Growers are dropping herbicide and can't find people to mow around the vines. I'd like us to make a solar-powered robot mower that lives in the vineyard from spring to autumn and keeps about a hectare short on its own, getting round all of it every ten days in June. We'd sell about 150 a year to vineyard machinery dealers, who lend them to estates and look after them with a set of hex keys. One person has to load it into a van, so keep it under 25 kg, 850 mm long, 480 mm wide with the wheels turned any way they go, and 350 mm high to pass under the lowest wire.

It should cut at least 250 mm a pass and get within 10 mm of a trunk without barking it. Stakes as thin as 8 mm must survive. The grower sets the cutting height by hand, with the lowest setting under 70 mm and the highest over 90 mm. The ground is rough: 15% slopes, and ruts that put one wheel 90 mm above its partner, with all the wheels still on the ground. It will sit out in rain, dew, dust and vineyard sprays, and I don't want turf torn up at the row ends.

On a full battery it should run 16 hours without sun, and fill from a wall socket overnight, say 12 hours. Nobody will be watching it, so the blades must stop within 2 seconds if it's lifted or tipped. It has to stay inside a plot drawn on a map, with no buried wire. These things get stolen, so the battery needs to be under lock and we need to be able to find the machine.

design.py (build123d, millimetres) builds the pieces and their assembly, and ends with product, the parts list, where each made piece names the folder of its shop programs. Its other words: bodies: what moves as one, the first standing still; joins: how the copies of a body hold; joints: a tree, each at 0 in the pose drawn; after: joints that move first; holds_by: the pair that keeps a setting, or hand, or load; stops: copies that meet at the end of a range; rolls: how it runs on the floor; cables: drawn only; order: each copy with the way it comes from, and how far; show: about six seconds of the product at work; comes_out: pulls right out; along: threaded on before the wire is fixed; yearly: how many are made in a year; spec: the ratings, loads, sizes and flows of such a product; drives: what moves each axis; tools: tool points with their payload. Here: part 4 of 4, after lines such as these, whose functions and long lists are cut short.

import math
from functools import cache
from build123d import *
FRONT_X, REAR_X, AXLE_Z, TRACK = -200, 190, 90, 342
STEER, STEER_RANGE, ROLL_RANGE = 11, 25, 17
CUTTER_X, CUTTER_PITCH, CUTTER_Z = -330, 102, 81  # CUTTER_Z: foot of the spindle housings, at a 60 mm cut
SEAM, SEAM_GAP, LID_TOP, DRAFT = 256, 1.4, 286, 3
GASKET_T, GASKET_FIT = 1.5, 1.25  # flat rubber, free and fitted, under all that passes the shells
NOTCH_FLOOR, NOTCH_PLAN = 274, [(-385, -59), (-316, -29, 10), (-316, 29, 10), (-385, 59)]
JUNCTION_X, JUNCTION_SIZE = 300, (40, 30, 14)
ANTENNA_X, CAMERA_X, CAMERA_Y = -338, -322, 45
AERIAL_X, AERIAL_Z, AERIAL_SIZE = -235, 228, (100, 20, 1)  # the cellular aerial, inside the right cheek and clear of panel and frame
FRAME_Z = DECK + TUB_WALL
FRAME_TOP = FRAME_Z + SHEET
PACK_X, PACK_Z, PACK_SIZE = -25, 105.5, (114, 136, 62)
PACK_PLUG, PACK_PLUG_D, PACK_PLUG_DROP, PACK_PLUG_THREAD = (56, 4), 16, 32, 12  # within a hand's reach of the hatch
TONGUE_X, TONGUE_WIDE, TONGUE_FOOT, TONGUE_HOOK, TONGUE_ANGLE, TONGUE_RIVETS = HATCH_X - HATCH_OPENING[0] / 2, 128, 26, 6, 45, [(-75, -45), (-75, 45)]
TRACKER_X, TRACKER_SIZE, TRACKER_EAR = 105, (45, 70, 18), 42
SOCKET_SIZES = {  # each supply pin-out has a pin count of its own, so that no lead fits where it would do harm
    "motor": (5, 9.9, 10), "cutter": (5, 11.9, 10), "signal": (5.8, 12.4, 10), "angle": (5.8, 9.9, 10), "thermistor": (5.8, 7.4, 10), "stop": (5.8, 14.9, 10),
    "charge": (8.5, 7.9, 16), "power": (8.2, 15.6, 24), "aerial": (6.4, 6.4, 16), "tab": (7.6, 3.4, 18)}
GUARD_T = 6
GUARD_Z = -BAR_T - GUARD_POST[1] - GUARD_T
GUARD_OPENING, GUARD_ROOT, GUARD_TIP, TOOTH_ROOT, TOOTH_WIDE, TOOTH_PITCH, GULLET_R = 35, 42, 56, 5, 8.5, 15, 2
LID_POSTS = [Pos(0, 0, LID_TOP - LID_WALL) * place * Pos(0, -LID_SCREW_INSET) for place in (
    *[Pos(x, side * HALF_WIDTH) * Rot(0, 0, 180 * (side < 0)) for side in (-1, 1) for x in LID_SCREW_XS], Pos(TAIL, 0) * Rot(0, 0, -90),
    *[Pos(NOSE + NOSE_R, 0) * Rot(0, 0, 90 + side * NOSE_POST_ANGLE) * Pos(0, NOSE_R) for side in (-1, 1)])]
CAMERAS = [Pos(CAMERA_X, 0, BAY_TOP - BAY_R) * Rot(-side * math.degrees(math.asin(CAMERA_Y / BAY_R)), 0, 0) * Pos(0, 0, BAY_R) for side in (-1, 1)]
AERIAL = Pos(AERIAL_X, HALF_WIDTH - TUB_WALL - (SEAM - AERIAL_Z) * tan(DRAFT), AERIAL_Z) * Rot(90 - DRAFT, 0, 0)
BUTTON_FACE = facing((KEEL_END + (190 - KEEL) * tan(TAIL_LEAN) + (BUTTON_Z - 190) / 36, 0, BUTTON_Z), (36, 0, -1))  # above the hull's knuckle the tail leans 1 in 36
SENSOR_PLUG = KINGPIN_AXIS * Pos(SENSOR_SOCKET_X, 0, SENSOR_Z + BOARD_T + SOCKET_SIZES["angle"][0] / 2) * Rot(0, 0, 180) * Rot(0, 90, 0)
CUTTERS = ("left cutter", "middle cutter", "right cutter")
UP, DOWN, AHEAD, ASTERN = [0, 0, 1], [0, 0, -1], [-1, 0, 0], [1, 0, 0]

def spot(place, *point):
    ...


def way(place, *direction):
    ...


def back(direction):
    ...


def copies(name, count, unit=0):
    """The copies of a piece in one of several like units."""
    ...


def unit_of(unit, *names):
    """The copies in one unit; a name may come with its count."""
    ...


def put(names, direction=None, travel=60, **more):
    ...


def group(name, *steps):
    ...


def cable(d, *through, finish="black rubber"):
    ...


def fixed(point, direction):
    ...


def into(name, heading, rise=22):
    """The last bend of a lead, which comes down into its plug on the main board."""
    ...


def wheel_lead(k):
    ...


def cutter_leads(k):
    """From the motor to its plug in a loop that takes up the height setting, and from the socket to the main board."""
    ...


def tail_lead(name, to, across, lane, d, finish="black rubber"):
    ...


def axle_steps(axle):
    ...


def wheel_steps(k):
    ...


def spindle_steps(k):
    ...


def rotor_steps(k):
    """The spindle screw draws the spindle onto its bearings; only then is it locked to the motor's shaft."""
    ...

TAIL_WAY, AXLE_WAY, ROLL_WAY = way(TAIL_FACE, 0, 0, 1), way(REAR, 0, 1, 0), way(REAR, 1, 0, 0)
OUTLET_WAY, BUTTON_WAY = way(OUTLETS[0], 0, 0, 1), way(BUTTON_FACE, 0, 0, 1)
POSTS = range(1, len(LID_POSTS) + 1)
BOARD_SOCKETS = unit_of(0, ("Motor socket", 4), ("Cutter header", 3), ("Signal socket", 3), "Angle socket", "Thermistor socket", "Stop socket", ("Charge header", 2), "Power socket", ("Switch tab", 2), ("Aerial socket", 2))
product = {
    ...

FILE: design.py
    # Rails:
    #   PACK   14.4 V (12 to 16.4), 21 A at the drives' peak: battery -> pack connector -> power socket -> fuse F1, 25 A.
    #          The BQ24650 charges it through F3, also when the robot is off: up to 4 A, and only while the pack's thermistor reads 0 to 45 C.
    #          It holds its input at 17.2 V or more, 0.8 V over a full pack; with the blocking diode that is 17.6 V at the panel, the best voltage of its cells at 60 C.
    #          A 24 V 3 A mains adapter at the tail socket feeds it too: full in 8 h.
    #   VSW    14.4 V, 21 A: PACK through the transistor Q4. The main switch turns it on, over two leads; a timer holds it on for 3 s after the switch has opened.
    #   VMOT   14.4 V, 20 A: VSW through the motor switch Q1 to Q3.
    #   +5V    3 A, step-down from VSW behind fuse F2: cameras, tracker.   +3V3  from +5V: controller, inertial unit, receiver, radios, encoders, angle sensor.
    # Stopping: on tilt, lift (read from the inertial unit and the unloaded wheel motors), fence, remote stop, stop button or main switch, and in a reset, MOTOR_ON falls and CUT_BRAKE rises.
    #   The stop button's two contacts each work one of these lines, without the controller.
    #   Relays K1 and K2 drop at once and short the wheel motors, also when the robot is off. VMOT stays on for 2 s more, while the cutters' drivers brake.
    # Loads, each on a lead of its own; a motor's has eight cores, two for each of its poles:
    #   wheel gearmotors, 1.2 A rated, 2.75 A limit: a DRV8870 bridge with shunt each; four cores for the Hall encoder. The plug passes tube, riser and kingpin.
    #   cutter motors, 2.4 A rated, 3 A limit: own driver, fed from VMOT through a 4 A fuse and a shunt, which an INA180 reads at 1 V an ampere; four cores for speed, direction, brake and tacho. They unplug in the bay.
    #   cameras, tracker: four cores each to the controller; stop button: four; angle sensor: three.   Antenna and cellular aerial: coax to receiver and modem.
    "cables": [
        *[wheel_lead(k) for k in range(4)],
        *[lead for k in range(3) for lead in cutter_leads(k)],
        cable(6, fixed((PACK_X + PACK_SIZE[0] / 2, -48, PACK_Z + 14), ASTERN), fixed((PACK_PLUG[0], -22, PACK_Z + 15), [0, 1, 0]), fixed((*PACK_PLUG, FRAME_Z - PACK_PLUG_DROP), UP)),
        cable(6, fixed((*PACK_PLUG, FRAME_Z + PACK_PLUG_THREAD), UP), fixed((*PACK_PLUG, 215), UP), *into("pack", AHEAD, 26)),
        cable(2.5, fixed((PACK_PLUG[0], PACK_PLUG[1] + 5, FRAME_Z + PACK_PLUG_THREAD), UP), fixed((20, 38, 244), AHEAD), *into("thermistor", AHEAD, 22)),
        tail_lead("switch", "switch in", -5, 48, 3.5, "red rubber"), tail_lead("switch", "switch out", 5, 55, 3.5, "red rubber"), tail_lead("charge", "charger", 0, 64, 4),
        cable(3, fixed(spot(BUTTON_FACE, 0, 0, GASKET_FIT - 22), back(BUTTON_WAY)), fixed((275, -70, 215), AHEAD), fixed((60, -70, 215), AHEAD), *into("stop", [-0.7, 0.7, 0], 28)),
        # The leads of panel and antenna each lie in a bight, so that they are plugged with the lid stood on the tub's right rim.
        cable(5, fixed((JUNCTION_X - JUNCTION_SIZE[0] / 2, 0, LID_TOP - 9), AHEAD), fixed((250, 40, 272), [0, 1, 0]), fixed((REAR_X, 150, 262), AHEAD), *into("panel", AHEAD, 30)),
        cable(3, fixed(spot(SENSOR_PLUG, 0, 0, SOCKET_SIZES["angle"][2]), AHEAD), fixed((60, -62, 258), AHEAD), *into("angle", AHEAD, 30)),
        cable(3, fixed((TRACKER_X - TRACKER_SIZE[0] / 2, -24, FRAME_TOP + 10), AHEAD), *into("tracker", AHEAD, 16)),
        cable(2.8, fixed((ANTENNA_X, 0, NOTCH_FLOOR + GASKET_FIT - 11), DOWN), fixed((ANTENNA_X + 12, 0, NOTCH_FLOOR - 23), ASTERN), fixed((-80, -6, 256), ASTERN),
              fixed((-60, 14, 254), [0, 1, 0]), fixed((-80, 34, 250), AHEAD), *into("antenna", AHEAD, 28)),
        cable(2.8, fixed(spot(AERIAL, AERIAL_SIZE[0] / 2 - 8, 0, 2.4), ASTERN), fixed((-150, 150, 250), [0.7, -0.7, 0]), *into("cellular", [0.7, -0.7, 0], 28)),
        *[cable(3, fixed(spot(place, 0, 0, 11.1 - GASKET_FIT), way(place, 0, 0, 1)), fixed(spot(place, 13, 0, 24), ASTERN), *into(name, ASTERN, 36)) for place, name in zip(CAMERAS, ("left camera", "right camera"))],
    ],
    "order": [
        put("Tub-1"),
        *[group(f"post {k}", put(f"Lid post-{k}"), put(f"Post insert-{k}", UP, 15)) for k in POSTS], *[put(f"@post {k}", UP, 60) for k in POSTS], put("Cam keeper-1", UP, 170),
        put(copies("Deck sleeve", 8), UP, 100), put("Drain valve-1", DOWN, 20), put("Cellular aerial-1", path=[way(AERIAL, 0, 0, 15), [0, 0, 60]]),
        *[step for k, place in enumerate(CAMERAS) for step in (*[put(name, way(place, 0, 0, -1), 180) for name in unit_of(k, "Stud gasket", "Camera")], put(f"Stud nut-{k + 1}", way(place, 0, 0, 1), 60))],
        *[put(copies(name, 3), OUTLET_WAY, 110) for name in ("Gland gasket", "Cutter socket")], put(copies("Gland nut", 3), path=[[-40 * v for v in OUTLET_WAY], [0, 0, 110]]),
        put("Tail gasket-1", TAIL_WAY, 30), put("Tail plate-1", TAIL_WAY, 30), put(["Switch gasket-1", "Gland gasket-4", "Gland gasket-5"], TAIL_WAY, 30),
        put(["Main switch-1", "Switch rocker-1"], TAIL_WAY, 40), put(["Charge socket-1", "Vent-1"], TAIL_WAY, 40),
        put(["Switch nut-1", "Gland nut-4", "Gland nut-5"], path=[[-30 * v for v in TAIL_WAY], [0, 0, 180]]),
        put("Button gasket-1", BUTTON_WAY, 30), put("Stop button-1", BUTTON_WAY, 40), put("Connector nut-2", path=[[-30 * v for v in BUTTON_WAY], [0, 0, 180]]),
        group("hatch", put("Hatch-1"), put("Hatch seal-1", UP, 10), put("Hatch tongue-1", UP, 20), put(copies("Tongue rivet", 2), UP, 25), put("Lock gasket-1", DOWN, 30),
              put(["Lock-1", "Lock plug-1"], DOWN, 30), put("Lock nut-1", UP, 30), put("Pack tray-1", UP, 30), put("Drain valve-2", DOWN, 20)),
        put("@hatch", path=[[TONGUE_HOOK + 1, 0, 0], [0, 0, -50]]), put("Lock cam-1", UP, 170), put("Cam washer-1", UP, 170), put("Cam screw-1", UP, 170),
        # The first pack goes in with the frame. In service it is unplugged and drawn down through the hatch by its strap.
        group("frame", put("Frame-1"), put(copies("Board standoff", 8), DOWN, 25), put(copies("Tracker nut", 2), DOWN, 15), put("Battery box-1", DOWN, 20), put(copies("Box rivet", 4), UP, 40),
              put("Pack connector-1", DOWN, 30), put("Connector nut-1", UP, 40), put(copies("Battery pad", 2), DOWN, 60), put("Battery collar-1", DOWN, 40),
              put("Battery-1", DOWN, 70), put("Pull strap-1", DOWN, 30)),
        put("@frame", UP, 180),
        group("pivot", put("Pivot housing-1"), put(["Pivot bearing-2", "Pivot bearing race-2"], DOWN, 60), put(["Outer spacer-1", "Inner spacer-1"], DOWN, 50),
              put(["Pivot bearing-1", "Pivot bearing race-1"], DOWN, 35), put("Pivot circlip-1", DOWN, 20), put("Pivot seal-1", DOWN, 20),
              put(copies("Sensor standoff", 2), UP, 60), put(copies("Steering buffer", 2), UP, 30)),
        put("@pivot", UP, 150), put("Pivot ring-1", DOWN, 110), put(unit_of(1, ("Bolt seal", 4), ("Bolt seal lip", 4)), DOWN, 110), put(copies("Pivot bolt", 4), DOWN, 120),
        group("rear axle", put("Axle tube-2"), put("Rocker-1", AXLE_WAY, 180), put("Clamp screw-3", DOWN, 50), *axle_steps(1), put("Cable seal-1", UP, 40),
              group("fork", put("Fork-1"), put("Roll bush-1", ROLL_WAY, 25), put("Roll bush-2", back(ROLL_WAY), 25), put("Kingpin-1", UP, 20),
                    put("Roll stop-1", DOWN, 50), put(copies("Fork screw", 4), DOWN, 60), put(copies("Roll buffer", 2), DOWN, 50)),
              put("@fork", UP, 60), put("Roll pin-1", back(ROLL_WAY), 35), put("Roll pin-2", ROLL_WAY, 35)),
        put("@rear axle", DOWN, 170), put("Kingpin nut-1", UP, 70), put("Stop finger-1", UP, 70), put("Kingpin nut-2", UP, 70), put("Kingpin seal-1", UP, 70),
        put("Magnet arm-1", UP, 70), put(copies("Arm screw", 2), UP, 70), put("Angle magnet-1", UP, 20),
        group("front axle", put("Axle tube-1"), put("Axle bracket-1", [0, -1, 0], 110), put("Axle bracket-2", [0, 1, 0], 110), put(copies("Clamp screw", 2), DOWN, 50), *axle_steps(0),
              group("guide", put("Nose plate-1"), put("Height guide-1", AHEAD, 50), put(copies("Guide screw", 4), ASTERN, 25)), put("@guide", AHEAD, 30), put(copies("Nose screw", 4), AHEAD, 60)),
        put("@front axle", DOWN, 160), put(unit_of(0, ("Bolt seal", 4), ("Bolt seal lip", 4)), UP, 130), put(copies("Frame bolt", 4), UP, 130), put("Cable riser-1", UP, 190),
        group("block", put("Carrier-1"),
              *[group(f"hanger {k}", put(f"Hanger rod-{k}"), put(f"Hanger nut-{k}", UP, 20), put(f"Hanger nut-{k + 2}", DOWN, 20)) for k in (1, 2)],
              put(["@hanger 1"], DOWN, 30), put(["@hanger 2"], DOWN, 30), put(["Hanger nut-5", "Hanger nut-6"], UP, 60), put("Cutter bar-1", DOWN, 20), put(["Hanger nut-7", "Hanger nut-8"], DOWN, 20),
              *[step for k in range(3) for step in spindle_steps(k)], put(copies("Guard post", 6), DOWN, 30), put(copies("Guard screw", 6), UP, 100),
              *[step for k in range(3) for step in rotor_steps(k)], put("Guard-1", DOWN, 20), put(copies("Guard screw", 6, 1), DOWN, 20),
              put("Height post-1", ASTERN, 20), put(copies("Carrier screw", 4), AHEAD, 70)),
        put("@block", DOWN, 140), put("Height stop-1", AHEAD, 110), put("Height screw-1", AHEAD, 110), put(copies("Cutter plug", 3), OUTLET_WAY, 90),
        put("Cutter cover-1", AHEAD, 110), put(copies("Cover screw", 2), [0, -1, 0], 80), put(copies("Cover screw", 2, 1), [0, 1, 0], 80),
        group("board", put("Main board-1"), put(BOARD_SOCKETS, UP, 20)), put("@board", UP, 110), put(copies("Board screw", 8), UP, 110),
        group("sensor", put("Sensor board-1"), put("Angle socket-2", UP, 20)), put("@sensor", UP, 40), put(copies("Sensor screw", 2), UP, 40),
        put("Tracker-1", UP, 120), put(copies("Tracker screw", 2), UP, 120),
        put("Lid seal-1", UP, 50), put(copies("Post O-ring", len(LID_POSTS)), UP, 50),
        group("lid", put("Lid-1"), put(["Solar panel-1", "Solar cells-1", "Solar ribbons-1"], UP, 30), put("Stud gasket-3", UP, 30), put("Antenna-1", UP, 40), put("Stud nut-3", DOWN, 30)),
        put("@lid", UP, 60), put(copies("Lid screw", len(LID_POSTS)), UP, 30),
        *[step for k in range(4) for step in wheel_steps(k)],
    ],
    "show": [
        {"move": {"steering": -STEER, "roll": 60, **{name: 720 for name in CUTTERS}}, "seconds": 1},
        {"move": {"roll": 450, **{name: 2880 for name in CUTTERS}}, "seconds": 2, "steady": True},
        {"move": {"steering": -STEER - 22, "roll": 600, **{name: 4320 for name in CUTTERS}}, "seconds": 1.5},
        {"move": {"steering": 0, "roll": 450, **{name: 5760 for name in CUTTERS}}, "seconds": 1.5},
    ],
    # The loads: a trunk met at full speed by the middle and by an outer head; the nose dropped 10 mm onto a stone; the wheel motors at their peak against a steering stop; one rear wheel over a hole.
    "spec": {"size": [775, 390, 290], "grams": 20000, "volts": 14.4, "watts": 25, "run_hours": 16,
             "loads": [*[{"on": "Guard-1", "newtons": newtons, "way": ASTERN, "at": [CUTTER_X - GUARD_TIP, y, CUTTER_Z + GUARD_Z + GUARD_T / 2]} for y, newtons in ((0, 450), (CUTTER_PITCH, 380))],
                       {"on": "Guard-1", "newtons": 400, "way": UP, "at": [CUTTER_X - GUARD_TIP + TOOTH_WIDE / 2, 0, CUTTER_Z + GUARD_Z]},
                       {"joint": "steering", "newton_metres": 19}, {"joint": "axle roll", "newton_metres": 16}]},
}
